# Six-wheeled planetary rover prototype

**Who needs it**
- University and agency teams who test driving and navigation software in an indoor Mars yard of sand, slopes and loose rock.

**Goals**
- Its wheels press on the ground as those of a 300 kg rover do on Mars: about 115 kg in all.
- All six wheels stay on the ground with any one of them 250 mm above the rest.
- It turns on the spot, and frees itself from loose sand in which its wheels only spin.
- It climbs a firm 20° slope, and stands there with the power off.

**Targets**
- Speed on the level: at least 25 mm/s.
- Any one wheel can pull 220 N for minutes. A jammed wheel damages nothing.
- 24 V supply; 3 hours at an average of 220 W.
- Standing square: at most 1.9 m long, 1.9 m wide and 2.3 m high, apart from the charging lead.
- One stereo camera pair that pans and tilts, at least 1.75 m up, with 150 mm between lenses to suit the existing software. A second, fixed pair watches the ground ahead.

**Constraints**
- No rubber or air-filled tyres, since flight wheels have none.
- Dry, fine, abrasive sand everywhere.
- The yard's charger gives 29.2 V at up to 10 A through a trailing lead.
- A button on the rover and a radio stop each end all motion. Nothing may move again until the operator allows it.
- The battery comes out without disturbing the computers.

**Making and cost**
- Two rovers a year.
- Built by a small precision machine shop. Moulds and press dies can't be paid back at this number, and assembly is by hand tools.
- Parts and outside work: at most €90,000 a rover.

The designer's answer:

**What the yard asks of one wheel**

At 115 kg each wheel stands on 115 × 9.81 / 6 = 188 N. A 20° slope needs only 64 N of pull per wheel, so the slope doesn't size the drives. A single wheel that hauls itself over a rock does. The brief asks for 220 N, which is 33 N m at a radius of 151 mm. I choose a hub drive rated at 40 N m and limit its current so that it stalls at 55 N m. That gives a peak pull of 55 / 0.151 = 364 N, and this number loads everything above the wheel.

**Six wheels on the ground without springs**

A rocker-bogie is the familiar answer, but it needs two rockers, two bogies and a differential across the body, just where the battery and computers want to be. I use three bogies: one on each side for the front and middle wheels, and one across the back for the rear pair. Three pivots always define the body's attitude, so no differential is needed, and the shop makes one pivot design three times. That serves the price.

With a middle wheel 250 mm up, its bogie tilts by asin(250/660) = 22°, and the body pitches some 3.5° the other way. The pivot sees about 26°. I allow ±30° at the sides and ±20° at the rear, ended by polyurethane buffers 100 mm from the pivot. If a rear wheel hangs free, one buffer takes 2 × 188 × 600 / 100 = 2.3 kN.

**Getting out of sand**

Spinning wheels dig, so the rover must be able to push a wheel along without relying on its rolling. Motors on the bogie pivots would need only three drives, but then the pivots couldn't follow the ground freely. Instead each wheel hangs on a leg of 238 mm that swings ±45° about a powered axis, and the legs step in turn.

The ground lies 389 mm below that axis, so the peak pull puts 364 × 0.389 = 142 N m on it. The motor gives 1.3 N m, and through a 160:1 strain wave set at 70 % that is 145 N m. The margin is thin, and with the leg swung 27° the wheel's own load raises the demand to 152 N m, so there the drive can only hold a leg on its brake. In a long pull of 220 N the axis carries 86 N m, more than the drive's rated 67. The power-off brake then holds the leg and rests the motor, but the gear set still bears the load.

The hub uses the same layout one size smaller: 0.7 N m and 190 rpm into 100:1, or 49 N m at 70 % and 1.9 rpm. Both drives share their 60 × 78 × 10 angular contact bearings, lip seals, retainers and clamp rings. In the hub the two bearings meet on the wheel's middle plane, so the standing load doesn't tip them.

**Steering**

With the leg upright the steering axis passes through the wheel's centre. Even the peak pull on one edge of the 145 mm tread twists it with only 364 × 0.0725 = 26 N m. A third geared motor on each kingpin would mean six more gear sets and brakes. A bought linear actuator with a self-locking screw needs neither, which again serves the price. At its shortest arm a side actuator gives 1,500 × 0.0449 = 67 N m and a rear one 1,000 × 0.075 = 75 N m. A turn on the spot needs atan(680/600) = 49°, and the range is ±55°.

The kingpins turn in 6004 bearings, 80 mm apart, in two fork arms. The peak pull loads one with 142 / 0.08 + 182 = 2.0 kN, which bends the lower arm to about 50 MPa at its pocket. Arms and legs are milled from 7075, and the knuckles turned and milled from it. The upper kingpin is 42CrMo4, because the lever drives it through a 15 mm square.

**A wheel that gives**

A rigid rim meets firm ground on a line. I use a 0.8 mm band of spring stainless, 285 mm across, on twelve double-bowed leaves 1 mm thick. Twelve riveted plates give 24 grouser lips. Welding would soften the strip, so the band's ends are joined by a riveted strap. Two discs of 272 mm stop the band after 5.7 mm, or 4.9 mm at the strap. The strip parts are cut flat, then rolled or folded, so they need no special dies.

**Beams and frame**

Each beam is two 1.5 mm plates riveted to two channels, 112 mm deep. The channels' legs point outward, so both ends of every rivet can be reached. Milled blocks fill the beam only at its ends and pivot.

When both rear wheels pull at their peak, the pivot shaft bends with 2 × 364 × 0.389 = 283 N m. Its bearings are 53 mm apart and take some 5.3 kN each; in reverse the wheels' own load brings the nearer one to about 6 kN. That is close to the static rating of a 6005, which is 5.85 to 6.55 kN by maker. A ball bearing that only rocks slowly and needn't run quietly may bear up to twice its rating, so I accept this for rare peaks.

The frame is a T of 50 × 60 × 2 mm aluminium box section with three posts. The same pull puts 500 N m on the spine, about 90 MPa at the rail holes. Its joints are bonded plugs with screws and dowels, so no weld softens the thin wall.

**Supply, stop and wiring**

A charger of 29.2 V suits eight lithium iron phosphate cells in series. A 24 V, 30 Ah battery holds 720 Wh, or 3.3 hours at 220 W. Its case slides out to the rear once its plug, the charging lead's clip and six screws under the rails are undone; the computers stay on the deck above.

One contactor feeds all twenty drives: eighteen at the wheels, plus pan and tilt. The stop button, radio receiver and start button lie in series with its coil. When it opens, the brakes set and the drive boards latch off. The start button only restores the rail, and the operator then enables the drives from the console. Pan and tilt have no latch of their own, and after a restart only software would keep them still. So a relay beside the contactor feeds them. It holds itself through its own contact, drops out with the rail, and closes again only when the motion controller bridges that contact on the operator's enable.

Six drive boards, one per corner, and a power board sit in a printed PA12 enclosure, since a mould is ruled out. The other cases are folded 1 mm sheet. Cables run outside, where they can be seen and changed. Sensor leads arch over each kingpin and motor leads pass under it, so steering pulls on neither. Clips keep them off the tread.

**Order of assembly**

Frame joints come first, then each post with its bearings, followed by its beam. The gear cartridges are closed on the bench. Each fork closes over its knuckle, followed by lever, sensor, actuator, leg and wheel. The tread is riveted on the bench, slid over the leaves turned by 9°, turned home and screwed on from outside. Mast, decks, cases and harness follow. A wheel comes off with eight screws.

**Check against the brief**

- Mass, 115 kg: missed on paper. Corners 72 kg, bogies 18 kg and the rest 41 kg make about 131 kg, 14 % over. The hanging-wheel load on a buffer rises to 2.6 kN. Will the buyer take wheels that press like those of a 300 × 131 / 115 = 342 kg rover? If not, 16 kg must come off, chiefly at the corners, and I'd weigh the first of these before thinning the rest.
- 250 mm under one wheel: met, 26° of 30° at the worst wheel.
- Turning on the spot: met with the legs within 20° of upright. Beyond that the controller cuts steering to 15°, and past 30° to 8°, because the wheel rises beside its beam.
- Escape from sand: to be tested.
- 20° slope: met for torque, with 73 × 0.151 = 11 of 40 N m at 131 kg. The brakes must hold that with the power off; their torque isn't given, and the motors' maker must state it before release. Grip and tipping are to be tested.
- Speed: met, 30 mm/s.
- 220 N at one wheel: met at the hub, with 33 of 40 N m. The walking axis holds 86 N m on its brake with the leg upright, and at 131 kg 220 × 0.322 + 214 × 0.165 = 106 N m with it swung 44° forward. That is above its gear set's rated 67 and only just under the 108 it bears on average, which is to be tested. Its maker must first confirm that standing load.
- Jammed wheel: missed in one case. The current limit protects the gears from their own motors, but a jam while the band rests on its discs may leave a set in a leaf. Leaves must be inspected afterwards. The hub must stall at no more than a leaf on its discs bears without a set, which has to be worked out; if that is under the 33 N m for 220 N, the leaves must be of a stronger spring steel, since the discs leave no room for wider ones. The other five wheels can also push a caught one harder than its own drive pulls, which is to be tested. At their peak they could put 5 × 364 × 0.389 = 708 N m on its walking axis, whose gear set bears 176. The push that grip allows must be worked out first; above 176 / 0.389 = 452 N the drives' joint pull must be limited. When one hub or walking drive stalls, the controller must stop them all, a rule that isn't in the model yet.
- Run time: met with a new battery, 3.3 hours to empty. The margin is thin: a battery that has lost a tenth of its capacity falls just short and must be replaced.
- Size: met, at 1.64 m long, about 1.7 m wide over the lead loops and 2.05 m high with the cameras tilted.
- Cameras: met. The upper pair is 2.0 m up when level and 1.93 m when looking 45° down, 150 mm apart. The fixed pair is at about 1.08 m, looking 12° down.
- Tyres: met, with an all-metal tread.
- Sand: seals and labyrinths are fitted; their life is to be tested.
- Charging and battery removal: met, with 8 × 3.65 = 29.2 V, 10 A into 30 Ah, and a case that slides out below the computers' deck.
- Stops: met by the circuit. After a restart the drive boards keep the wheels' drives latched off, and the open relay keeps pan and tilt without supply, until the operator enables them. The restart is to be tested before the first drive.
- €90,000: not costed. The repeated pivot, shared drive parts, bought actuators and absence of dies serve it. Parts and outside work must be priced before release.
- Assembly by hand tools: not shown. The motor cans are pressed in 0.08 mm oversize, and a way to do that by hand has to be worked out.

**Jams and 16 kg too many**

Three changes are still to be settled and aren't in the model that follows: the hub's stall torque, with the leaves' steel; the limit on the drives' joint pull, with the stop of them all at a stall; and the mass. The leaf sum holds up its release; so do the brakes' torque, the price and the buyer's answer, since that may change every corner.

design.py (build123d, millimetres) builds the pieces and their assembly, and ends with product, the parts list, where each made piece names the folder of its shop programs. Its other words: bodies: what moves as one, the first standing still; joins: how the copies of a body hold; joints: a tree, each at 0 in the pose drawn; stops: copies that meet at the end of a range; loops: pins that close a linkage; couples: gears, screws, belts and cables; rolls: how it runs on the floor; cables: drawn only; order: each copy with the way it comes from, and how far; show: about six seconds of the product at work; along: threaded on before the wire is fixed; yearly: how many are made in a year; spec: the ratings, loads, sizes and flows of such a product; drives: what moves each axis; tolerances: datums, sizes and fits that matter, by piece. Part 1 of 5:

FILE: design.py
"""Six-wheeled Mars rover breadboard: three bogies, and six corners that steer, walk and drive.

The rover faces -y and its left side is +x.
"""
import math
from itertools import product as every
from types import SimpleNamespace as Sizes

from build123d import *


# ---- Fasteners and fits. Cap screws are of class 12.9 and button screws of 10.9; in tapped metal they go in with medium thread lock.
PITCH = {3: 0.5, 4: 0.7, 5: 0.8, 6: 1.0}
CLEAR = {3: 3.4, 4: 4.5, 5: 5.5, 6: 6.6}
COUNTERBORE = {3: 6, 4: 8, 5: 10, 6: 11}
CAP_HEAD = {3: (5.5, 2.5), 4: (7, 3), 5: (8.5, 4), 6: (10, 5)}  # ISO 4762: head, key
BUTTON_KEY = {3: 2, 4: 2.5, 5: 3, 6: 4}  # ISO 7380
SLIP = 0.04  # a pilot is so much under its bore
SNUG = 0.01  # and one that centres a gear so much
PRESS = 0.04  # a pressed spigot is so much over its bore
NIP = 0.5  # bearing rings stand so far proud of their seat, so that what is screwed over them clamps them
LEAD = 0.5  # lead-in chamfer
EDGE_BREAK, TREAD_EDGE_BREAK = 0.3, 0.25  # cut edges are drawn square; small pieces are tumbled, and large ones chamfered by so much
SUNK, DEEP_SUNK = 5.5, 7  # depths of counterbores
TAPPING_PILOT, CLINCH_HOLE, SET_SCREW_L = 2.3, {3: 4.2, 4: 5.4}, 6

# ---- Axes
HALF_TRACK = 600
FRONT_Y, MIDDLE_Y, REAR_Y = -660, 0, 680
PIVOT_Y = (FRONT_Y + MIDDLE_Y) / 2
AXLE_Z = 151
LEG_LENGTH = 238
WALK_Z = AXLE_Z + LEG_LENGTH
FORK_REACH = 142  # beam's middle to kingpin
BEAM_X = HALF_TRACK - FORK_REACH
SIDE_ROCK, REAR_ROCK, STEER_RANGE, WALK_RANGE, PAN_RANGE, TILT_RANGE = 30, 20, 55, 45, 160, 45
# A wheel that is walked far rises beside its beam: the controller allows full steering up to 20 degrees of walk, 15 degrees up to 30, and 8 beyond

# ---- Wheel: z along the axle and outward, from the middle plane
BAND_D, BAND_T, WHEEL_W = 285, 0.8, 145
BAND_SEAM, BAND_GAP, BUTT_ARC, BUTT_ROW, BUTT_RIVET_Z = 287, 0.2, 9, 2.3, (-58, -29, 0, 29, 58)  # riveted joint, in degrees
TREAD_TURN = -9  # the tread slides on turned by so much, which lets its rivets pass between the leaves
# A tall lip that hooks a stone of 25 with the wheel's peak pull of 364 N sees 625 MPa; the full-hard strip yields at 965
GROUSERS, GROUSER_T, GROUSER_ARC, GROUSER_LAND, LOW_RIB = 12, 0.8, 11.5, 1, 5.5
GROUSER_H = AXLE_Z - BAND_D / 2
GROUSER_LEAD = 1.5  # degrees of arc between the tall lip's land and the rivets
SPRINGS, SPRING_W, SPRING_T, SPRING_TAIL, SPRING_LAND = 3, 28, 1, 5, 1
SPRING_ROWS = ((-58, 30), (-19, 60), (19, 60), (58, 90))  # z and first leaf's angle: two leaves end under every grouser
SPRING_CLAMP = (20, 3)  # length and thickness of the pad that keeps a leaf from bending at its hole
SPRING_PAD, SPRING_PAD_BEVEL = (12, 5), 3  # and of the tapped pad that does so at the band
SPRING_PAD_R = BAND_D / 2 - BAND_T - SPRING_T
TREAD_RIVET, TREAD_HOLE, TREAD_RIVET_Z, TREAD_GRIP = 3, 3.2, [z for z, _ in SPRING_ROWS], BAND_T + GROUSER_T
HUB_D, HUB_LAND_D, HUB_WAIST_D, HUB_BORE, HUB_FLAT = 132, 138, 122, 118, 65
HUB_IN, HUB_FLOOR, HUB_WAIST, HUB_LAND, HUB_OUT = -72, -67, 37, 40, 76
HUB_GROOVES = ((-HUB_WAIST, -26), (-12, 12), (26, HUB_WAIST))  # between them are the seats of the inner leaves
HUB_PILOT, HUB_SINK_D, HUB_PCD, HUB_SCREWS, HUB_RECESS_D, HUB_RECESS = 20, 23, 34, 8, 48, 1
HUB_SPARE_PCD, HUB_SPARE_HOLE = 66, (3, 3)
HUB_RELIEF_D, HUB_RELIEFS = 126, ((41, 52), (-52, -41))
# The band runs clear of the discs under the rover's weight, and meets them before the leaves take a set
DISC_D, DISC_T, DISC_HOLES, DISC_HOLE_D, DISC_HOLE_PCD = 272, 2, 15, 36, 194
TIE_D, TIE_PCD, TIE_THREAD = 9, 228, 12

# ---- Gear cartridge of the hub and walking drives: z toward the output
# Strain wave cup sets of size 20 and 25. The wheel pulls 389 below the walking axis, which so bears 2.6 times the hub's torque: 142 N m at its peak
CUP_END = 28
HUB_GEAR = Sizes(size=20, ratio=100, rated=40, seat=CUP_END - 29, spline_d=70, spline_w=7.5, spline_pcd=62, spline_m=3, teeth_d=50.8,
                 boss_d=33, cup_bore=16, cup_pcd=24, cup_m=5, hub_d=21)
WALK_GEAR = Sizes(size=25, ratio=160, rated=67, seat=CUP_END - 32, spline_d=85, spline_w=10, spline_pcd=75, spline_m=4, teeth_d=63.5,
                  boss_d=40, cup_bore=20, cup_pcd=30, cup_m=6, hub_d=25)
SPLINE_SCREWS, CUP_SCREWS, CUP_BOSS_T, CUP_ROOM = 12, 8, 4, 1.5
SPLINE_CLOCKED = 180 / SPLINE_SCREWS  # the key's way to the set screw lies between two screws
# The gear's and the motor's own heights count from the circular spline's seat
WAVE_HUB_L, WAVE_FLOOR, SET_SCREW_Z, JACK_PCD = 9, 7.5, -5.5, 32
GEARHEAD_D, GEARHEAD_PILOT, GEARHEAD_PCD, GEARHEAD_Z, WEB_T = 32, 19, 26, -18, 5
MOTOR_SHAFT_D, MOTOR_SHAFT_L, MOTOR_FLAT = 8, 22, 3
MOTOR_TIP, MOTOR_THREAD = GEARHEAD_Z + MOTOR_SHAFT_L, 7.5  # centre thread M3
NOSE_D, RETAINER_T, RETAINER_SUNK, RETAINER_SCREWS = 40, 4, 2, 6
RETAINER_PCD, CLAMP_RING_PCD = 53, 84
RING_BORE, RING_D, RING_W = 60, 78, 10  # output bearings
RING_Z = CUP_END + RETAINER_T
SEAL_Z = RING_Z + 2 * RING_W
SEAL_BORE, SEAL_D, SEAL_W, SEAL_SQUEEZE = 65, 73, 5, 0.3
SPIGOT_D, SPLIT_Z, HOUSING_FACE, HOUSING_NOSE, OUTPUT_Z = 90, 42, 58, 60, 63
HOUSING_SCREWS, SPLINE_SEAT = 6, 4

# ---- Hub drive
HUB_GEAR_X = RING_Z + RING_W  # the bearings meet on the wheel's middle plane
SPINDLE_D, SPINDLE_FLANGE_D, SPINDLE_PCD, SPINDLE_BORE, SPINDLE_X = 96, 114, 102, 70, 101
SPINDLE_END = HUB_GEAR_X - SPINDLE_X
SPINDLE_RECESS, SHAFT_WAIST_D, SHAFT_HEAD_L = (-42, -21), 32, 18
SPINDLE_WAIST_D, SPINDLE_WAIST, HUB_FLANGE_TOP = 76, (-17, -1), SPLIT_Z + 6
DUST_D, DUST_X, DUST_W = 128, 70, 14
CAN_D, CAN_SEAT, CAN_BORE, CAN_L, CAN_SPIGOT, CAN_HOLE_Z, CAN_HOLE_D = 53, 50, 46, 56, 14, 36, 10
CAP_D, CAP_T, CAP_DISH_D, CAP_DISH, CAP_FLOOR = 60, 3, 42, 2, 3.5
# The cap's twelve fingers spring 0.3 through the can's lip and rest on the ramp behind it, so about 30 N puts it in or takes it out
CAN_LIP, CAN_RAMP = 45, (12, 10.5)
CAP_L, CAP_WALL, CAP_BEAD_D, CAP_BEAD, CAP_FINGERS, CAP_SLIT = 14, 1, CAN_LIP + 0.6, (-12, -11.4), 12, 3
CAP_SKIRT_D = CAN_LIP - 0.2

# ---- Walking drive and leg: x outward from the kingpin
LEG_X = 119
WALK_GEAR_X = LEG_X - OUTPUT_Z
BARREL_D, BARREL_END, BELL_D, BELL_Z, FLANGE_D, FLANGE_PCD = 54, -82, 104, -14, 130, 116
BELL_BACK_D, BELL_BACK = 100, -19
BELL_RELIEF_D, BELL_RELIEF = 98, (29, 8)
FLANGE_SPARE_HOLES = (0, 180, 240, 300)
WINDOW, WINDOW_Z, WINDOW_FLOOR, WINDOW_R, KEY_HOLE = 18, -4, 47, 3.5, 5.5
LEG_PILOT, LEG_PCD, LEG_SCREWS, STUB_D, STUB_END = 30, 50, 6, 18, 99
LEG_W, LEG_T, LEG_WALL, LEG_FLOOR, LEG_FLARE_Y, LEG_CORNER = 80, 30, 4, 10, -150, 7
LEG_WEB, LEG_PANEL_DEPTH = 3, 5
LEG_HOLE_X, LEG_HOLE_Y, LEG_HOLE_D = 20, -128, 6
FOOT_D, FOOT_PCD, FOOT_TOP, FOOT_PILOT_H, LEG_SLOPE = 112, 84, 8, 3, (-195, -240)
FOOT_HOLE, FOOT_HOLE_SPREAD = (12, 20), 10  # lightening holes under the spindle
LEG_POCKET, LEG_PANEL, LEG_BAY_Y = (-98, -42), (-168, -103), -174
PILLAR_D, SENSOR_ANGLE = 12, 55
STOP_POST_D, STOP_POST_L, STOP_POST_THREAD, STOP_R, STOP_ANGLE = 12, 36, 12, 55, 15  # the leg meets a post at 48 degrees
SENSOR_PLATE_T, SENSOR_PLATE_D, SENSOR_ARM_W = 3, 38, 18

# ---- Angle sensors
POT_D, POT_H, POT_PCD, POT_SHAFT_D, POT_SHAFT_L, POT_HOLE = 72, 30, 26, 8, 12, 12
POT_PILOT_H = 2
TANG_W, TANG_H, TANG_DEPTH, TANG_SLOT = 4, 5, 5.5, (12, 8, 2)
# A rubber coupling, squeezed 13 % between tang and slot, leaves no play. It centres the sensor before the mount's screws are tightened,
# and takes up the 0.1 of run-out that is left with under 30 N
COUPLING_SQUEEZE = 0.15
WALK_POT_Z = STUB_END + POT_SHAFT_L - TANG_H
PILLAR_L = WALK_POT_Z - SENSOR_PLATE_T - HOUSING_FACE

# ---- Steering: z up from the walking axis
BARREL_FLAT, TENON, TENON_L = 24, (30, 12), 6.5
KINGPIN_D, KINGPIN_COLLAR, KING_RING_D, KING_RING_W, KING_SQUARE = 20, 26, 42, 12, 15  # sealed bearings 6004
KING_LAND_D, KING_BALL_PCD, KING_BALL_D = 27, 31, 6.35  # their inner rings and balls
KING_FLANGE_D, KING_FLANGE_TOP, KING_SCREW, KING_SUNK = 52, 33, (18, 7), 5
ARM_Z, ARM_T, ARM_W, ARM_TAIL, ARM_BORE, ARM_SCREW = 34, 14, 52, 23, 37, 16
DOWEL_D, DOWEL_L, DOWEL_X = 10, 90, 15
KING_SEAT = KING_RING_D - 0.02  # a light press for the upper outer ring, which carries the rover
# The lower outer ring slides on a wave washer, which takes up the stack and carries a hanging corner
SLIDING_SEAT, WASHER_D, WASHER_BORE, WASHER_T, WASHER_H, WASHER_WAVES = KING_RING_D + SNUG, 41.6, 35, 0.7, 2, 3
WASHER_FREE_H = 3.1
LOWER_ARM_T = ARM_T + WASHER_H
ARM_POCKET, ARM_POCKET_X, ARM_FLOOR = (76, 40, 9), -77, 3
LEVER_Z, LEVER_T, LEVER_W, LEVER_HUB_D, LEVER_EYE_D = 49, 16, 24, 40, 34  # the hub covers the upper bearing
SIDE_LEVER, REAR_LEVER = (100, 25), (135, 80)  # length and angle; the actuators' arms are never under 45 and 75
KINGPIN_TOP = LEVER_Z + LEVER_T
STEER_POT_Z = KINGPIN_TOP + POT_SHAFT_L - TANG_H
BRACKET_X, BRACKET_FOOT, BRACKET_SCREW_X = (-12, 10), -38, (-32, -16)
ROD_Z, ROD_D, EYE_D, EYE_T, PIN_D, PIN_L, PIN_THREAD = 101, 12, 18, 11.6, 8, 30, 13
PIN_SUNK = 18  # the shoulder stands so deep in a bored hole, whose wall takes the actuator's 1500 N with 63 MPa and spares the thread
PIN_SEAT = ROD_Z - (PIN_L - PIN_SUNK) / 2
LEVER_POST_D, LEVER_POST_SPIGOT = 24, 20
SIDE_TUBE_L, REAR_TUBE_L, TUBE_W = 252, 330, 27  # actuators, from the rear eye
TUBE_CAP, SEAM = 14, 1
END_SWITCH, END_SWITCH_X = (36, 3, 8), (138, 292)
BELT_BOX_X, BELT_BOX_W, BELT_BOX_TOP, ACT_MOTOR_Z, ACT_MOTOR_END = (14, 56), 54, 78, 49, 178

# ---- Bogies: x along the beam, y toward the post, from the pivot
BEAM_H, BEAM_W, PLATE_T = 112, 46, 1.5
CHANNEL_H, CHANNEL_T = 14, 2
WEB_Z = BEAM_H / 2 - CHANNEL_H
SIDE_SPAN, REAR_SPAN, PLATE_SHORT = MIDDLE_Y - PIVOT_Y, BEAM_X, 68  # pivot to fork; the plates end so far before it
BEAM_RIVET, RIVET_PITCH, RIVET_Z = 3, 30, 50
# An end block has eight screws in the webs, with 1 kN each at the peak pull, and is bonded to both plates with epoxy, which alone bears that with 0.7 MPa
BLOCK_L, BLOCK_SCREW_X, BLOCK_SCREW_Y, BLOCK_HOLLOW, BLOCK_BORE = 125, (-116, -77), 12, (70, 40, 96), 14
PIVOT_BLOCK_L, PIVOT_CORE_L, PIVOT_WING_T, PIVOT_SCREW_X = 230, 50, 14, 18
PIVOT_WINDOW_X, PIVOT_WINDOW, PIVOT_HOLE_Z, PIVOT_HOLE_D = 57, (56, 64, 9), 31, 16  # lightening holes
ANCHOR_L, ANCHOR_W, ANCHOR_FOOT, ANCHOR_PIN_X, REAR_ANCHOR_X = 44, 24, 102, 12, 120
ANCHOR_SCREW_X = [(k - 1.5) * RIVET_PITCH for k in range(4)]
# The buffers meet two horns of the pivot housing. With a rear wheel hanging one takes 2.6 kN: 7 MPa in the polyurethane, 130 at the pin's hole
BUFFER_D, BUFFER_L, BUFFER_X, STOP_PIN_D, STOP_PIN_L = 32, 28, 100, 16, 45
HORN_REACH, HORN_T, HORN_Z, HORN_SLOPE, HORN_ROOT_R = 112, 24, 21, 12, 11  # their undersides rise from this height over the pivot
EDGE_GUARD = (6, 1.5)  # width and wall of the strip on a side beam's rear edge
SHAFT_D, SHAFT_BORE, SHAFT_FLANGE_D, SHAFT_FLANGE_T, SHAFT_PCD = 25, 18, 46, 4, 36
PIVOT_RING_D, PIVOT_RING_W, PIVOT_LIP_D, PIVOT_LIP, PIVOT_GAP, THRUST_D = 47, 12, 41, 3, 3, 31
NUT_D, NUT_H, NUT_PITCH, SHAFT_THREAD = 38, 7, 1.5, 14  # shaft nut KM5
CONNECTOR_IN = 105  # fork to the harness connector on the beam
HOUSING_L, HOUSING_W, HOUSING_LOW, HOUSING_TOP, HOUSING_PLUG = 68, 56, 48, 55, 42
HOUSING_HOLE_Z, HOUSING_HOLE_D = 36, 20  # lightening holes
MOUNT_T, MOUNT_ROOM, MOUNT_SCREW = 18, 14, (20, 40)
BEAM_FACE = BEAM_W / 2 + PLATE_T
NUT_Z = 2 * BEAM_FACE + PIVOT_GAP + HOUSING_L
SHAFT_L = NUT_Z + MOUNT_T - POT_SHAFT_L + TANG_H

# ---- Frame
BOX_W, BOX_H, BOX_T, PLUG_PLAY, PLUG_R = 50, 60, 2, 0.2, 3
FRAME_TOP = 718
FRAME_Z = FRAME_TOP - BOX_H / 2
POST_OFFSET = BEAM_FACE + PIVOT_GAP + HOUSING_L - BOX_W / 2  # beam's middle to post's middle
POST_X, REAR_POST_Y, POST_MITRE = BEAM_X - POST_OFFSET, REAR_Y - POST_OFFSET, 50
POST_TOP, POST_JOINT_Z = FRAME_TOP - WALK_Z, FRAME_Z - WALK_Z
POST_SCREW_Z, CORNER_Z, TONGUE_T, TONGUE_TOP = (72, 226), (219, 265), 6, 318
CORNER_SCREW_Z = 258
TONGUE_RIB_W = 12  # the rib lies under the mitre, between the heads of the joint's screws
# Plugs are screwed into the tubes and bonded with epoxy on bare faces: the rear wheels' peak moment of 500 N m puts 2.4 MPa on the spine's bond
JOINT_SCREW, PLUG_L, PLUG_SCREW_IN, PLUG_SCREW_Z = 12, 80, 29, 16
PLUG_HEAD, PLUG_HOLLOW, CORNER_HOLE_AT, CORNER_HOLE_D = 38, (40, 50, 6.5), (-6, 246), 24
# Two dowels carry each joint's twist. They go in once it is together, with retaining compound: their 0.035 of play takes up the 0.03 of the holes' places
JOINT_DOWEL, SPINE_DOWEL, JOINT_BORE, JOINT_PLACE, JOINT_DOWEL_X, JOINT_DOWEL_IN = (8, 20), (8, 60), 8.05, 0.03, 16, 12
JOINT_CLEAR = 9  # the dowels join the two bonded blocks, and pass clear through the tube's wall
CROSSBEAM_END = POST_X - BOX_W / 2
SPINE_Y = (PIVOT_Y + BOX_W / 2, REAR_POST_Y - BOX_W / 2)
TAB_Y, TAB_W, TAB_H, TAB_T, TAB_HOLE = (-140, 300), 65, 122, 2, 20  # lugs for a body shell
PANEL_W, PANEL_T, PANEL_Z, PANEL_SCREW_X, PANEL_BOLT_X, PANEL_PILOT = 259, TAB_T, (490, 700), (50, 240), (145, 175), 3.3
PANEL_SPARE_HOLES = [(-230, 590), (-240, 566), (-220, 566), (-230, 512), (62, 547), (118, 547)]
PANEL_SPARE_PATTERN = ((-246, -214), (538, 606))
PANEL_SOCKET_AT, PANEL_SOCKET_CUT, PANEL_SOCKET_H = {1: (87, 609), -1: (-208, 640)}, (24, 18), 14
SWITCH_AT, SWITCH_CUT = (168, 555), (22.2, 30.2)
CONVERTER_AT, CONVERTER_SCREW = (165, 616), (15, 15)

# ---- Decks and cases
RAIL_W, RAIL_T, RAIL_L, FRONT_RAIL_L, RAIL_TAP_X, RAIL_END_Y = 40, 10, 366, 310, 140, 11
RAIL_SLOT_X, RAIL_SLOT = 77, (110, 28)
TETHER_CLIP_X = 172
RAIL_Y = (170, 362, 525)
RAIL_IN = SPINE_Y[1] - RAIL_Y[2]  # the first and last rails' sleeves pass through the plugs
FRONT_RAIL_Y = (SPINE_Y[0] + RAIL_IN, -90)
CLIP_SCREW_X = CROSSBEAM_END - RAIL_IN  # spare screws for cable clips
SPINE_SLEEVE_D = 10  # keeps the rails' screws from crushing the spine
STRAP_W, STRAP_H, DECK_T = 48, 150, 2
LOW_DECK, HIGH_DECK = FRAME_TOP + RAIL_T, FRAME_TOP + STRAP_H + DECK_T
DECK_Y, DECK_WINDOW, DECK_WINDOW_Y = (60, 595), (240, 240, 20), 210
CASE_T, CASE_LIP, CASE_SCREW_Z, CASE_SCREW_IN = 1, 30, 21, 25
# width, front y, rear y, underside, height, lower edge of the cover
BATTERY_CASE = (350, 85, 548, LOW_DECK, 112, 14)
BATTERY_LID, LID_SCREW_Z = (BATTERY_CASE[0] + 2 * CASE_T, *BATTERY_CASE[1:5], 96), 102
CONTROL_CASE = (330, 68, 348, HIGH_DECK, 72, 3)
COMPUTER_CASE = (328, 94, 302, HIGH_DECK + CONTROL_CASE[4], 116, 14)
HOOD, HOOD_LIP = 12, 10  # the computer's cover stands out in front
REAR_CASE = (330, 375, 555, HIGH_DECK, 84, 3)
# cable ports: wall (-1 front, 1 rear), x, height, diameter
BATTERY_PORTS = ((1, 100, 46, 20.3),)
TETHER_D, GLAND_D, GLAND_FLATS = 12, 20, 24  # cable gland M20 x 1.5
CONTROL_PORTS = ((-1, 100, 36, 48), (1, -60, 30, 20))
COMPUTER_PORTS = ((-1, 105, 56, 64), (1, 60, 60, 20))
FLOOR_PORT, FLOOR_PORT_D = (95, 120), 30  # from the computer down to the controller
REAR_PORTS = ((-1, -130, 30, 20), (-1, -60, 30, 20))
STOP_PORT, START_PORT, AERIAL_PORT = (1, -90, 42, 22.3), (1, -45, 42, 22.3), (1, 0, 42, 6.5)
STOP_BRACKET_X, STOP_BRACKET, STOP_BRACKET_T, STOP_BOLT_X = (-152, -24), (48, 68), 3, -40  # foot and height
BATTERY, BATTERY_Y, BATTERY_PAD, PAD_SQUEEZED = (240, 310, 90), 270, (200, 30, 3), 2
BATTERY_POST_Y = tuple(BATTERY_Y + side * (BATTERY[1] + STOP_POST_D + 1) / 2 for side in (-1, 1))  # keep it from sliding on a slope
BATTERY_CLAMP_Y, DRAWER_LIFT = (215, 317), 5
TERMINAL, CONTACTOR, RELAY = (60, 60), (52, 62), (30, 30)
UNIT_Y = (RAIL_Y[0], 270)  # screws of the motion controller and the navigation computer
CONTACTOR_AT, RELAY_AT, IMU_AT, RADIO_AT, MODULE_SCREW = (120, 88), (120, 137), (0, 425), (105, 425), 34
SOCKET_Y, SOCKET_Z, SOCKET_CUT, GAUGE_AT, GAUGE_CUT = (131, 236, 264), 64, (18, 58), (474, 48), (44, 26)
SOCKET_WELL, BATTERY_PLUG = (8, 14, 8), (14, 18, 32)
ROUTER, ROUTER_AT, ROUTER_FEET, ROUTER_SCREW = (220, 170, 38), (10, 468), 10, (80, 55)
ENCLOSURE, ENCLOSURE_Y, ENCLOSURE_R, ENCLOSURE_T, ENCLOSURE_FLOOR = (338, 320, 162), -218, 10, 3, 3
RIM, RIM_H, LID_H, LID_GRIP = 4, 8, 53, 4
CORNER_RIB, CORNER_RIB_W = 1.5, 22  # the corners and a band at the foot stand out from the walls
LATCH_X, LATCH_W, LATCH_T, LATCH_LOW, LATCH_CATCH, LATCH_BARB, LATCH_SCREW = 112, 58, 3, 26, 22, 1.5, (18, -18)
GROMMET_X, GROMMET_Z, GROMMET_HOLE, GROMMET_WALL = (-126, -90, -54, -18, 18, 54, 90, 126), 110, 25, 3  # spare ones vent the boards
BOARD_T, BOARD_BOSS, BOARD_EDGE = 1.6, 10, 4.5
DRIVE_BOARD, POWER_BOARD, POWER_BOARD_AT = (100, 90), (150, 80), (0, 98)
DRIVE_BOARD_AT = [(x, y) for y in (-98, 0) for x in (108, 0, -108)]
BUS_HEADER, MOTOR_HEADER, BRAKE_HEADER, SENSOR_HEADER, HEADER_H = (-40, 7), (0, 33), (35, 33), (4, -37), 7
OUTLETS, SWITCH_OUTLETS, CAN_HEADER = [(20 * k - 50, -30) for k in range(6)], ((-36, 30), (-58, 30)), (-66, -8)
RETURN_INLET, BATTERY_INLET, CONTACTOR_LOOP, STOP_OUTLET, HEAD_OUTLET = (-3.6, 26), (3.6, 26), (26, 26), (66, -15), (56, 33)

# ---- Mast
MAST_Y, MAST_D, MAST_T, MAST_TOP, BOND = -500, 70, 1.5, 1830, 0.2
SHELF_D, SHELF_T, SHELF_W, SHELF_SCREW_X, SHELF_SCREW_Y = 190, 12, 112, 40, (-50, 50, 112)
SHELF_WINDOW = 56
SHELF_TAIL = PIVOT_Y - BOX_W / 2 - MAST_Y
GUSSET_W, GUSSET_T, GUSSET_FLANGE, GUSSET_TIP = 96, 12, 14, (-85, 14)
BASE_H, BASE_RIM, BASE_FLOOR, BASE_NECK_D, BASE_SEAT, BASE_PCD, BASE_RIBS = 112, 20, 8, 86, 8, 168, 8
BASE_RELIEF_D, BASE_RELIEF = 80, (33, 87)  # between the two bonded lands
SCALLOP = ((68, 22), (113, 40))  # the two circles of a pocket between ribs: distance, radius
COLLAR_Z, COLLAR_H, COLLAR_D, COLLAR_W, COLLAR_EAR, COLLAR_GAP = 972, 60, 82, 116, 13, 1
COLLAR_SCREW_X, COLLAR_SCREW_Z = 50, (12, 38)
PERCH_W, PERCH_L, PERCH_T, PERCH_SLOT = 180, 96, 6, (30, 72)
CAMERA, LENS_D, LENS_L, CAMERA_SCREW = (54, 62, 56), 44, 42, 12
LOW_CAMERA_X, LOW_CAMERA_Y, LOW_CAMERA_DIP = 64, 70, 12
WEDGE, WEDGE_SCREW = (40, 44, 26), 13
HEAD_D, HEAD_T, HEAD_PCD, HEAD_PLUG = 100, 10, 86, 30
PAN_H, TILT_Z, CRADLE_H, CRADLE_SCREW = 48, 88, 38, (25, 12)
BAR, BASELINE = (210, 50, 6), 150

# ---- Harness
TIE_PAD, TIE_LOOP, TIE_HEIGHT, POST_TIE_Z, SPINE_TIE_Y = 28, 18, 12, 131, (110, 440)
SLEEVE_D, SLEEVE_OFF, CABLE_TIE, MAST_TIES = 20, MAST_D / 2 + 18, (1.2, 5), ((877, 60), (1180, 90), (1500, 90))  # height, and where the bundle lies
LEG_PLUG, LEG_PLUG_Z = (16, 34, 13), -135
MOTOR_LEAD_D = 3.5
TIE_PULL = 0.04  # a cable tie is drawn so far into what it grips
TETHER_CLIP = Sizes(d=TETHER_D, width=12, t=1.4, foot=1.6, reach=13.5, m=5)
LEAD_CLIP = Sizes(d=2 * MOTOR_LEAD_D, width=10, t=1.2, foot=2.4, reach=11.5, m=3)
ARM_CLIP_X, BELL_CLIP_X, CLIP_THREAD = (-120, -31), 48, 7  # from the kingpin
WALK_POT_X, POT_LEAD_R = WALK_GEAR_X + WALK_POT_Z + POT_H / 2, (POT_D + MOTOR_LEAD_D) / 2
POT_TIE_X = WALK_POT_X + 7


# ---- Turned sections: (diameter, z), and a chamfer where one is cut
def groove(mouth, floor, first, last):
    return [(mouth, first), (floor, first), (floor, last), (mouth, last)]


def gear_room(gear, relief=()):
    room, web = gear.teeth_d + 2 * CUP_ROOM, GEARHEAD_Z + WEB_T
    steps = [(SPIGOT_D, SPLINE_SEAT), (gear.spline_d, SPLINE_SEAT, LEAD), (gear.spline_d, 0), (room, 0), (room, -CUP_ROOM), (GEARHEAD_D + 4, -CUP_ROOM),
             (GEARHEAD_D + 4, web), (GEARHEAD_PILOT, web), (GEARHEAD_PILOT, GEARHEAD_Z, LEAD)]
    return [(SPIGOT_D, SPLIT_Z, LEAD), *relief, *((d, gear.seat + z, *lead) for d, z, *lead in steps)]


def journal(gear):
    pilot = gear.cup_bore - SNUG
    return [(0, CUP_END - 3), (pilot, CUP_END - 3, LEAD), (pilot, CUP_END), (NOSE_D, CUP_END, LEAD), (NOSE_D, RING_Z + NIP),
            (RING_BORE, RING_Z + NIP, LEAD), (RING_BORE, SEAL_Z), (SEAL_BORE, SEAL_Z, LEAD), (SEAL_BORE, OUTPUT_Z, LEAD)]


HUB_MIDDLE = [corner for low, high in HUB_GROOVES for corner in groove(HUB_D, HUB_WAIST_D, low, high)]
HUB_INSIDE = [corner for low, high in HUB_RELIEFS for corner in groove(HUB_BORE, HUB_RELIEF_D, high, low)]
HUB_SECTION = [
    (HUB_PILOT, HUB_IN + HUB_RECESS), (HUB_RECESS_D, HUB_IN + HUB_RECESS), (HUB_RECESS_D, HUB_IN), (HUB_D, HUB_IN, LEAD), (HUB_D, -HUB_LAND),
    (HUB_LAND_D, -HUB_LAND), (HUB_LAND_D, -HUB_WAIST), *HUB_MIDDLE[1:-1], (HUB_LAND_D, HUB_WAIST),
    (HUB_LAND_D, HUB_LAND), (HUB_D, HUB_LAND), (HUB_D, HUB_OUT, LEAD), (HUB_BORE, HUB_OUT, LEAD), *HUB_INSIDE, (HUB_BORE, HUB_FLOOR),
    (HUB_SINK_D, HUB_FLOOR), (HUB_PILOT, HUB_FLOOR - 0.3 * (HUB_SINK_D - HUB_PILOT))]
SPINDLE_SECTION = [
    *gear_room(HUB_GEAR), (SPINDLE_BORE, HUB_GEAR.seat + GEARHEAD_Z),
    (SPINDLE_BORE, SPINDLE_RECESS[1]), (SPIGOT_D, SPINDLE_RECESS[1]), (SPIGOT_D, SPINDLE_RECESS[0]),
    (SPINDLE_BORE, SPINDLE_RECESS[0]), (SPINDLE_BORE, SPINDLE_END, LEAD), (SPINDLE_D, SPINDLE_END, LEAD),
    *groove(SPINDLE_D, SPINDLE_WAIST_D, *SPINDLE_WAIST), (SPINDLE_D, RING_Z - 2), (SPINDLE_FLANGE_D, RING_Z - 2, LEAD), (SPINDLE_FLANGE_D, SPLIT_Z, LEAD)]
KNUCKLE_SECTION = [
    *gear_room(WALK_GEAR, groove(SPIGOT_D, BELL_RELIEF_D, *BELL_RELIEF)), (GEARHEAD_D + 1, WALK_GEAR.seat + GEARHEAD_Z),
    (GEARHEAD_D + 1, BARREL_END, LEAD), (BARREL_D, BARREL_END, 1), (BARREL_D, BELL_BACK), (BELL_BACK_D, BELL_BACK, LEAD), (BELL_BACK_D, BELL_Z),
    (BELL_D, BELL_Z, LEAD), (BELL_D, RING_Z), (FLANGE_D, RING_Z, 1), (FLANGE_D, SPLIT_Z, LEAD)]
HOUSING_BORE = [
    (SPIGOT_D, HOUSING_NOSE, LEAD), (SEAL_BORE + 1, HOUSING_NOSE), (SEAL_BORE + 1, HOUSING_FACE), (SEAL_D, HOUSING_FACE),
    (SEAL_D, SEAL_Z, LEAD), (RING_D, SEAL_Z), (RING_D, RING_Z + NIP, LEAD), (SPIGOT_D - SNUG, RING_Z + NIP, LEAD), (SPIGOT_D - SNUG, SPLIT_Z)]
HUB_HOUSING_SECTION = [*HOUSING_BORE, (SPINDLE_FLANGE_D, SPLIT_Z, LEAD), (SPINDLE_FLANGE_D, HUB_FLANGE_TOP, LEAD), (SPIGOT_D, HUB_FLANGE_TOP)]
WALK_HOUSING_SECTION = [*HOUSING_BORE, (FLANGE_D, SPLIT_Z, LEAD), (FLANGE_D, HOUSING_FACE, LEAD), (SPIGOT_D, HOUSING_FACE)]
WHEEL_FACE = HUB_GEAR_X - HUB_FLOOR
WHEEL_SHAFT_SECTION = [
    *journal(HUB_GEAR), (SHAFT_WAIST_D, OUTPUT_Z), (SHAFT_WAIST_D, WHEEL_FACE - SHAFT_HEAD_L), (HUB_RECESS_D, WHEEL_FACE - SHAFT_HEAD_L),
    (HUB_RECESS_D, WHEEL_FACE, LEAD), (HUB_PILOT - SLIP, WHEEL_FACE), (HUB_PILOT - SLIP, WHEEL_FACE + 5, LEAD), (0, WHEEL_FACE + 5)]
WALK_SHAFT_SECTION = [
    *journal(WALK_GEAR), (LEG_PILOT - SLIP, OUTPUT_Z), (LEG_PILOT - SLIP, OUTPUT_Z + 8, LEAD), (STUB_D, OUTPUT_Z + 8),
    (STUB_D, STUB_END, LEAD), (0, STUB_END)]
DUST_RING_SECTION = [
    (SPINDLE_D + BOND, 0, LEAD), (HUB_BORE - 1, 0, LEAD), (HUB_BORE - 1, DUST_W / 2), (DUST_D, DUST_W / 2), (DUST_D, DUST_W, 1),
    (SPINDLE_D + BOND, DUST_W)]
CAN_SECTION = [
    (CAN_BORE, -CAN_SPIGOT), (CAN_SEAT + 2 * PRESS, -CAN_SPIGOT, LEAD), (CAN_SEAT + 2 * PRESS, 0), (CAN_D, 0), (CAN_D, CAN_L, LEAD),
    (CAN_LIP, CAN_L), (CAN_LIP, CAN_L - CAN_RAMP[1]), (CAN_BORE, CAN_L - CAN_RAMP[0])]
CAP_SECTION = [
    (0, -CAP_FLOOR), (CAP_SKIRT_D - 2 * CAP_WALL, -CAP_FLOOR), (CAP_SKIRT_D - 2 * CAP_WALL, -CAP_L), (CAP_SKIRT_D - 0.4, -CAP_L), (CAP_BEAD_D, CAP_BEAD[0]),
    (CAP_BEAD_D, CAP_BEAD[1]), (CAP_SKIRT_D, CAP_BEAD[1]), (CAP_SKIRT_D, 0), (CAP_D, 0, LEAD), (CAP_D, CAP_T, 1), (CAP_D - 6, CAP_T), (CAP_DISH_D, 0),
    (CAP_DISH_D, -CAP_DISH), (0, -CAP_DISH)]
KINGPIN_ROOT = [
    (0, BARREL_FLAT - TENON_L), (KING_FLANGE_D, BARREL_FLAT - TENON_L), (KING_FLANGE_D, KING_FLANGE_TOP, LEAD), (KINGPIN_COLLAR, KING_FLANGE_TOP),
    (KINGPIN_COLLAR, ARM_Z), (KINGPIN_D, ARM_Z)]
LOWER_KINGPIN_SECTION = [*KINGPIN_ROOT, (KINGPIN_D, ARM_Z + ARM_T, LEAD), (0, ARM_Z + ARM_T)]
UPPER_KINGPIN_SECTION = [*KINGPIN_ROOT, (KINGPIN_D, KINGPIN_TOP), (0, KINGPIN_TOP)]
LEVER_POST_H = PIN_SEAT - LEVER_Z - LEVER_T
LEVER_POST_SECTION = [
    (0, -LEVER_T), (LEVER_POST_SPIGOT + PRESS, -LEVER_T, LEAD), (LEVER_POST_SPIGOT + PRESS, 0), (LEVER_POST_D, 0), (LEVER_POST_D, LEVER_POST_H, LEAD),
    (PIN_D, LEVER_POST_H, LEAD), (PIN_D, LEVER_POST_H - PIN_SUNK), (0, LEVER_POST_H - PIN_SUNK)]
PIVOT_SHAFT_SECTION = [
    (0, NUT_Z - 20), (SHAFT_BORE, NUT_Z - 20), (SHAFT_BORE, -SHAFT_FLANGE_T, LEAD), (SHAFT_FLANGE_D, -SHAFT_FLANGE_T, LEAD),
    (SHAFT_FLANGE_D, 0), (SHAFT_D, 0), (SHAFT_D, SHAFT_L, 1), (0, SHAFT_L)]
MAST_FOOT_SECTION = [
    (MAST_D - 8, 0), (SHELF_D, 0, LEAD), (SHELF_D, BASE_RIM), (BASE_NECK_D, BASE_H), (MAST_D + BOND, BASE_H, LEAD), (MAST_D + BOND, BASE_RELIEF[1]),
    (BASE_RELIEF_D, BASE_RELIEF[1]), (BASE_RELIEF_D, BASE_RELIEF[0]), (MAST_D + BOND, BASE_RELIEF[0]), (MAST_D + BOND, BASE_SEAT), (MAST_D - 8, BASE_SEAT)]
MAST_HEAD_SECTION = [
    (MAST_D - 16, -HEAD_PLUG), (MAST_D - 2 * MAST_T - BOND, -HEAD_PLUG, 1), (MAST_D - 2 * MAST_T - BOND, 0), (HEAD_D, 0, LEAD), (HEAD_D, HEAD_T, LEAD),
    (MAST_D - 16, HEAD_T)]

UP, DOWN, RIGHT, LEFT, BACK, FRONT = (0, 0, 1), (0, 0, -1), (1, 0, 0), (-1, 0, 0), (0, 1, 0), (0, -1, 0)
HANGING = (Align.CENTER, Align.CENTER, Align.MAX)
STANDING = (Align.CENTER, Align.CENTER, Align.MIN)


def sleeve(bore, outside, length):
    return [(bore, 0, 0.3), (outside, 0, 0.3), (outside, length, 0.3), (bore, length, 0.3)]


TIE_POST_SECTION = [(0, -HUB_LAND), (TIE_D, -HUB_LAND, 0.3), (TIE_D, HUB_LAND, 0.3), (0, HUB_LAND)]
STOP_POST_SECTION = [(0, 0), (STOP_POST_D + PRESS, 0, LEAD), (STOP_POST_D + PRESS, STOP_POST_L, LEAD), (0, STOP_POST_L)]
RETAINER_SECTION = sleeve(NOSE_D + 0.5, SEAL_BORE, RETAINER_T)
CLAMP_RING_SECTION = sleeve(SEAL_D, SPIGOT_D - 0.5, RETAINER_T)
PILLAR_SECTION = sleeve(CLEAR[5], PILLAR_D, PILLAR_L)
THRUST_RING_SECTION = sleeve(SHAFT_D + 0.2, THRUST_D, PIVOT_GAP + PIVOT_LIP)
PIVOT_SPACER_L = HOUSING_L - PIVOT_LIP - 2 * PIVOT_RING_W
PIVOT_SPACER_SECTION = sleeve(PIVOT_LIP_D, PIVOT_RING_D - 0.2, PIVOT_SPACER_L)
PIVOT_SLEEVE_SECTION = sleeve(SHAFT_D + 0.2, THRUST_D, PIVOT_SPACER_L)


# ---- Features that many pieces share
def both(size):
    return (-size, size)


def mirrored(sizes):
    return [x for size in sizes for x in both(size)]


def about(middle, half):
    return (middle - half, middle + half)


def grid(xs, ys, zs):
    """Every point from these values; each is one number or several."""
    return list(every(*(v if isinstance(v, (tuple, list)) else (v,) for v in (xs, ys, zs))))


def polar(radius, angle, z=0):
    return (radius * math.cos(math.radians(angle)), radius * math.sin(math.radians(angle)), z)


def bolt_circle(pcd, count, z, start=0):
    return [polar(pcd / 2, start + 360 * k / count, z) for k in range(count)]


def facing(spots, way):
    """Places at the spots whose z points out of the face."""
    return [Location(Plane(origin=spot, z_dir=way)) for spot in spots]


def drill(spots, way, d, depth):
    with Locations(*facing(spots, way)):
        Cylinder(d / 2, depth, align=HANGING, mode=Mode.SUBTRACT)


def tap(spots, way, m, depth):
    """Blind threads; the core hole runs three pitches further."""
    drill(spots, way, m - PITCH[m], depth + 3 * PITCH[m])
    drill(spots, way, m, depth)


def seat(spots, way, d, depth):
    """A bore that something fits, with a lead-in."""
    drill(spots, way, d, depth)
    with Locations(*facing(spots, way)):
        Cone(d / 2, d / 2 + LEAD, LEAD, align=HANGING, mode=Mode.SUBTRACT)


def counterbore(spots, way, m, depth, sunk=SUNK):
    drill(spots, way, CLEAR[m], depth)
    drill(spots, way, COUNTERBORE[m], sunk)


def boss(spots, way, d, height):
    with Locations(*facing(spots, way)):
        Cylinder(d / 2, height, align=STANDING)


def block(xs, ys, zs, mode=Mode.ADD):
    with Locations([(sum(xs) / 2, sum(ys) / 2, sum(zs) / 2)]):
        Box(*(abs(b - a) for a, b in (xs, ys, zs)), mode=mode)


def half_section(corners):
    """The sketch of a turned section, to revolve about z."""
    with BuildSketch(Plane.XZ) as sketch:
        with BuildLine():
            Polyline(*[(c[0] / 2, c[1]) for c in corners], close=True)
        make_face()
        for d, z, size in (c for c in corners if len(c) == 3):
            chamfer(sketch.vertices().sort_by_distance((d / 2, z))[0], size)
    return sketch.sketch


def strip(start, heading, behind, ahead, t):
    """The section of a bent strip, run both ways from start: a number is a flat, (inner radius, angle) a bend to the left."""
    edges = []
    for way, moves in ((heading + 180, behind), (heading, ahead)):
        along = Vector(polar(1, way))
        sides = [Vector(start) + along.rotate(Axis.Z, 90) * s for s in both(t / 2)]
        for move in moves:
            if isinstance(move, tuple):
                radius, angle = move
                hinge = Axis((sides[0] + sides[1]) / 2 + along.rotate(Axis.Z, math.copysign(90, angle)) * (radius + t / 2), UP)
                arcs = [[hinge.position + (p - hinge.position).rotate(Axis.Z, angle * f) for f in (0, 0.5, 1)] for p in sides]
                edges += [Edge.make_three_point_arc(*arc) for arc in arcs]
                sides, along = [arc[2] for arc in arcs], along.rotate(Axis.Z, angle)
            else:
                edges += [Edge.make_line(p, p + along * move) for p in sides]
                sides = [p + along * move for p in sides]
        edges.append(Edge.make_line(*sides))
    return Face(Wire.combine(edges)[0])


def teardrop(near, far):
    """Two circles on the x axis, each (place, radius), and what lies between their tangents."""
    lean = math.degrees(math.acos((near[1] - far[1]) / (far[0] - near[0])))
    with BuildSketch() as sketch:
        with BuildLine():
            a, b, c, d = (Vector(x, 0) + Vector(polar(r, s * lean)) for (x, r), s in ((near, -1), (far, -1), (far, 1), (near, 1)))
            Line(a, b)
            ThreePointArc(b, (far[0] + far[1], 0), c)
            Line(c, d)
            ThreePointArc(d, (near[0] - near[1], 0), a)
        make_face()
    return sketch.sketch


def tang_slot(z):
    """The sketch of the slot in a shaft's end that turns an angle sensor."""
    with BuildSketch(Plane.XY.offset(z)) as sketch:
        RectangleRounded(*TANG_SLOT)
    return sketch.sketch


def sensor_holes(z, depth):
    drill([(0, 0, z)], UP, POT_HOLE, depth)
    drill(bolt_circle(POT_PCD, 2, z), UP, CLEAR[3], depth)


# ---- Wheel
RIVET_ROWS = [360 * k / GROUSERS for k in range(GROUSERS)]
BUTT_RIVETS = list(every(about(BAND_SEAM, BUTT_ROW), BUTT_RIVET_Z))
SPRING_PITCH = 360 // SPRINGS
LEAVES = [(z, angle) for z, first in SPRING_ROWS for angle in range(first, 360, SPRING_PITCH)]


def rivet_row(radius, angle, heights=TREAD_RIVET_Z):
    return [polar(radius, angle, z) for z in heights]


# Rolled strips: outer radius, first angle, sweep, rivets as (angle, z)
BAND = (BAND_D / 2, BAND_SEAM + BAND_GAP / 2, 360 - BAND_GAP, [*every(RIVET_ROWS, TREAD_RIVET_Z), *BUTT_RIVETS])
BUTT_STRAP = (BAND_D / 2 - BAND_T, BAND_SEAM - BUTT_ARC / 2, BUTT_ARC, BUTT_RIVETS)


def rolled_strip(radius, first, sweep, rivets):
    with BuildPart() as band:
        with BuildSketch(Plane.XZ.rotated((0, 0, first))):
            with Locations((radius - BAND_T / 2, 0)):
                Rectangle(BAND_T, WHEEL_W)
        revolve(axis=Axis.Z, revolution_arc=sweep)
        for angle, z in rivets:
            drill([polar(radius + 1, angle, z)], polar(1, angle), TREAD_HOLE, 3)
    return band.part


def make_tread_band():
    return rolled_strip(*BAND)


def make_butt_strap():
    """Joins the band's ends with rivets, since a weld would soften the spring strip."""
    return rolled_strip(*BUTT_STRAP)


def make_grouser_plate():
    """Rolled to the band, with a tall lip at one edge and a low one at the other."""
    t, r = GROUSER_T, 4 * GROUSER_T
    tall = [GROUSER_LAND, (r, 90), GROUSER_H - r - t]
    low = [(BAND_D / 2, GROUSER_ARC), GROUSER_LAND, (r, -90), LOW_RIB - r - t]
    with BuildPart() as plate:
        extrude(strip(polar((BAND_D + t) / 2, -GROUSER_LEAD), 90 - GROUSER_LEAD, tall, low, t), WHEEL_W / 2, both=True)
        drill(rivet_row(BAND_D / 2 + 2, 0), RIGHT, TREAD_HOLE, 3)
    return plate.part


def make_wheel_spring():
    """A leaf that lies on a flat of the hub and bows out both ways to the band."""
    t, lean = SPRING_T, 360 / GROUSERS + SPRING_TAIL / 2
    foot, rim = HUB_FLAT + t / 2, BAND_D / 2 - BAND_T - t / 2
    cos, sin, _ = polar(1, lean)
    bow = (rim * cos - SPRING_LAND * sin - foot) / (1 + cos)
    half = (rim - bow) * sin + SPRING_LAND * cos
    left, right = ([(bow - t / 2, s * (180 - lean)), SPRING_LAND, (rim - t / 2, s * SPRING_TAIL)] for s in both(1))
    with BuildPart() as spring:
        extrude(strip((-half, foot), 0, left, [2 * half, *right], t), SPRING_W / 2, both=True)
        drill([(0, foot + t, 0)], BACK, CLEAR[5], 2 * t)
        for angle in about(90, 360 / GROUSERS):
            drill([polar(rim + t, angle)], polar(1, angle), CLEAR[3], 2 * t)
    return spring.part


def make_spring_clamp():
    with BuildPart() as pad:
        with BuildSketch():
            RectangleRounded(SPRING_CLAMP[0], SPRING_W, 2)
        extrude(amount=SPRING_CLAMP[1])
        drill([(0, 0, 0)], DOWN, CLEAR[5], SPRING_CLAMP[1])
    return pad.part


def make_spring_pad():
    """Clamps a leaf's end to the band; x = 0 is its crown. It is bonded to the leaf, and so stays under its hole while the tread goes on."""
    length, t = SPRING_PAD
    with BuildPart() as pad:
        with BuildSketch() as profile:
            Rectangle(2 * t, length)
            with Locations((-SPRING_PAD_R, 0)):
                Circle(SPRING_PAD_R, mode=Mode.INTERSECT)
            chamfer(profile.vertices().group_by(Axis.X)[0], SPRING_PAD_BEVEL)
            fillet([v for v in profile.vertices() if v.X > -1 and abs(v.Y) > 1], 0.5)
        extrude(amount=SPRING_W / 2, both=True)
        drill([(-t, 0, 0)], LEFT, 3, 2 * t)
    return pad.part


def flats_end(z):
    """The flats of a row of leaves run in from the hub's nearer end, to this height."""
    return math.copysign(HUB_LAND if abs(z) > HUB_LAND else HUB_GROOVES[1][1] - 1, z)


def make_hub():
    with BuildPart() as hub:
        revolve(half_section(HUB_SECTION), Axis.Z)
        drill(bolt_circle(HUB_PCD, HUB_SCREWS, HUB_IN), DOWN, CLEAR[5], HUB_FLOOR - HUB_IN)
        drill(bolt_circle(HUB_SPARE_PCD, HUB_SCREWS, HUB_IN, 180 / HUB_SCREWS), DOWN, *HUB_SPARE_HOLE)
        for z, first in SPRING_ROWS:
            with BuildSketch(Plane.XY.offset(flats_end(z))):
                with PolarLocations(HUB_FLAT + 3, SPRINGS, first):
                    Rectangle(6, 2 * SPRING_W)
            extrude(amount=math.copysign(HUB_OUT, z), mode=Mode.SUBTRACT)
        for z, angle in LEAVES:
            drill([polar(HUB_FLAT, angle, z)], polar(1, angle), 5, 8)
    return hub.part


def make_stop_disc():
    """Ends the band's deflection; its three flats key it to the hub."""
    with BuildPart() as disc:
        with BuildSketch():
            Circle(DISC_D / 2)
            Circle(HUB_D / 2 + 0.2, mode=Mode.SUBTRACT)
            with PolarLocations(HUB_FLAT + 2.2, SPRINGS, SPRING_ROWS[-1][1]):
                Rectangle(4, 30)
            with PolarLocations(DISC_HOLE_PCD / 2, DISC_HOLES, 180 / DISC_HOLES):
                Circle(DISC_HOLE_D / 2, mode=Mode.SUBTRACT)
        extrude(amount=DISC_T)
        drill(bolt_circle(TIE_PCD, SPRINGS, DISC_T), UP, CLEAR[4], DISC_T)
    return disc.part


def make_tie_post():
    with BuildPart() as post:
        revolve(half_section(TIE_POST_SECTION), Axis.Z)
        tap([(0, 0, HUB_LAND)], UP, 4, TIE_THREAD)
        tap([(0, 0, -HUB_LAND)], DOWN, 4, TIE_THREAD)
    return post.part

# ---- Hub and walking drives
def spline_screws(gear, z):
    return bolt_circle(gear.spline_pcd, SPLINE_SCREWS, z, SPLINE_CLOCKED)


def retainer_screws(pcd, z):
    return bolt_circle(pcd, RETAINER_SCREWS, z)


def stop_posts(z):
    return [polar(STOP_R, angle, z) for angle in (STOP_ANGLE, 180 - STOP_ANGLE)]


def gear_room_holes(gear, outside_d):
    drill(bolt_circle(GEARHEAD_PCD, 4, gear.seat + GEARHEAD_Z + WEB_T, 45), UP, CLEAR[3], WEB_T)
    drill([(-outside_d / 2, 0, gear.seat + SET_SCREW_Z)], LEFT, KEY_HOLE, outside_d / 2)  # way of the key to the set screw


def make_spindle():
    with BuildPart() as spindle:
        revolve(half_section(SPINDLE_SECTION), Axis.Z)
        gear_room_holes(HUB_GEAR, SPINDLE_WAIST_D)
        tap(spline_screws(HUB_GEAR, HUB_GEAR.seat), UP, HUB_GEAR.spline_m, 9.5)
        drill(bolt_circle(SPINDLE_PCD, HOUSING_SCREWS, SPLIT_Z, 30), UP, 5, SPLIT_Z - RING_Z + 2)
        tap(bolt_circle(FOOT_PCD, LEG_SCREWS, SPINDLE_END), DOWN, 5, 12)
    return spindle.part


def make_knuckle():
    """Hangs on the kingpins, and carries the walking drive in its barrel and bell."""
    with BuildPart() as knuckle:
        revolve(half_section(KNUCKLE_SECTION), Axis.Z)
        gear_room_holes(WALK_GEAR, BELL_D)
        drill(spline_screws(WALK_GEAR, BELL_BACK), DOWN, CLEAR[WALK_GEAR.spline_m], WALK_GEAR.seat - BELL_BACK)
        drill(bolt_circle(FLANGE_PCD, HOUSING_SCREWS, SPLIT_Z, 30), UP, 5, SPLIT_Z - RING_Z)
        for side in both(1):
            block(both(BARREL_D), (side * BARREL_FLAT, side * BARREL_D), about(-WALK_GEAR_X, KING_FLANGE_D / 2 + 1), Mode.SUBTRACT)
            tap([(0, side * BELL_D / 2, BELL_CLIP_X - WALK_GEAR_X)], (0, side, 0), 3, CLIP_THREAD)
        drill(grid(both(KING_SCREW[1]), BARREL_FLAT, about(-WALK_GEAR_X, KING_SCREW[0])), BACK, 5, 2 * BARREL_FLAT)
        with BuildSketch(Plane.XZ):
            with Locations((0, -WALK_GEAR_X)):
                SlotOverall(*TENON, rotation=90)
        extrude(amount=BARREL_D, both=True, mode=Mode.SUBTRACT)
        with BuildSketch(Plane.YZ.offset(-WINDOW_FLOOR)):
            with Locations((0, WINDOW_Z)):
                RectangleRounded(WINDOW, WINDOW, WINDOW_R)
        extrude(amount=-BELL_D, mode=Mode.SUBTRACT)
    return knuckle.part


def make_hub_bearing_housing():
    with BuildPart() as housing:
        revolve(half_section(HUB_HOUSING_SECTION), Axis.Z)
        drill(bolt_circle(SPINDLE_PCD, HOUSING_SCREWS, HUB_FLANGE_TOP, 30), UP, CLEAR[5], HUB_FLANGE_TOP - SPLIT_Z)
        tap(retainer_screws(CLAMP_RING_PCD, RING_Z + NIP), DOWN, 3, 7)
    return housing.part


def make_walking_bearing_housing():
    """The sensor pillar has a hole for the left and one for the right side."""
    with BuildPart() as housing:
        revolve(half_section(WALK_HOUSING_SECTION), Axis.Z)
        counterbore(bolt_circle(FLANGE_PCD, HOUSING_SCREWS, HOUSING_FACE, 30), UP, 5, HOUSING_FACE - SPLIT_Z)
        drill([polar(FLANGE_PCD / 2, a, HOUSING_FACE) for a in (SENSOR_ANGLE, 180 - SENSOR_ANGLE)], UP, 5, HOUSING_FACE - SPLIT_Z)
        drill([polar(FLANGE_PCD / 2, a, HOUSING_FACE) for a in FLANGE_SPARE_HOLES], UP, CLEAR[5], HOUSING_FACE - SPLIT_Z)
        seat(stop_posts(HOUSING_FACE), UP, STOP_POST_D, HOUSING_FACE - SPLIT_Z)
        tap(retainer_screws(CLAMP_RING_PCD, RING_Z + NIP), DOWN, 3, 7)
    return housing.part


def journal_holes(gear):
    tap(bolt_circle(gear.cup_pcd, CUP_SCREWS, CUP_END), DOWN, gear.cup_m, 14)
    tap(retainer_screws(RETAINER_PCD, RING_Z + NIP), DOWN, 3, 7)


def make_wheel_shaft():
    with BuildPart() as shaft:
        revolve(half_section(WHEEL_SHAFT_SECTION), Axis.Z)
        journal_holes(HUB_GEAR)
        tap(bolt_circle(HUB_PCD, HUB_SCREWS, WHEEL_FACE), UP, 5, 13)
    return shaft.part


def make_walking_shaft():
    with BuildPart() as shaft:
        revolve(half_section(WALK_SHAFT_SECTION), Axis.Z)
        journal_holes(WALK_GEAR)
        tap(bolt_circle(LEG_PCD, LEG_SCREWS, OUTPUT_Z), UP, 5, 12)
        extrude(tang_slot(STUB_END), -TANG_DEPTH, mode=Mode.SUBTRACT)
    return shaft.part


def make_bearing_retainer():
    """Clamps the inner rings on the shaft, which gives the matched pair its preload."""
    with BuildPart() as retainer:
        revolve(half_section(RETAINER_SECTION), Axis.Z)
        counterbore(retainer_screws(RETAINER_PCD, 0), DOWN, 3, RETAINER_T, RETAINER_SUNK)
    return retainer.part


def make_bearing_clamp_ring():
    """Clamps the outer rings in the housing."""
    with BuildPart() as ring:
        revolve(half_section(CLAMP_RING_SECTION), Axis.Z)
        drill(retainer_screws(CLAMP_RING_PCD, 0), DOWN, CLEAR[3], RETAINER_T)
    return ring.part


def turned(section):
    with BuildPart() as piece:
        revolve(half_section(section), Axis.Z)
    return piece.part


def make_dust_ring():
    return turned(DUST_RING_SECTION)


def make_motor_can():
    with BuildPart() as can:
        revolve(half_section(CAN_SECTION), Axis.Z)
        drill([(0, CAN_D / 2, CAN_HOLE_Z)], BACK, CAN_HOLE_D, CAN_D / 2)
    return can.part


def make_can_cap():
    with BuildPart() as cap:
        revolve(half_section(CAP_SECTION), Axis.Z)
        with BuildSketch(Plane.XY.offset(-CAP_FLOOR)):
            with PolarLocations(CAP_SKIRT_D / 2, CAP_FINGERS):
                Rectangle(4 * CAP_WALL, CAP_SLIT)
        extrude(amount=-CAP_L, mode=Mode.SUBTRACT)
    return cap.part


def leg_outline(inset):
    with BuildSketch() as outline:
        with Locations((0, -LEG_LENGTH / 2)):
            SlotCenterToCenter(LEG_LENGTH, LEG_W - 2 * inset, rotation=90)
        add(teardrop((-LEG_FLARE_Y, LEG_W / 2 - inset - 1), (LEG_LENGTH, FOOT_D / 2 - inset)), rotation=-90)
        waist = [v for v in outline.vertices() if abs(v.Y - LEG_FLARE_Y) < 20]
        fillet(waist, 60)
    return outline.sketch
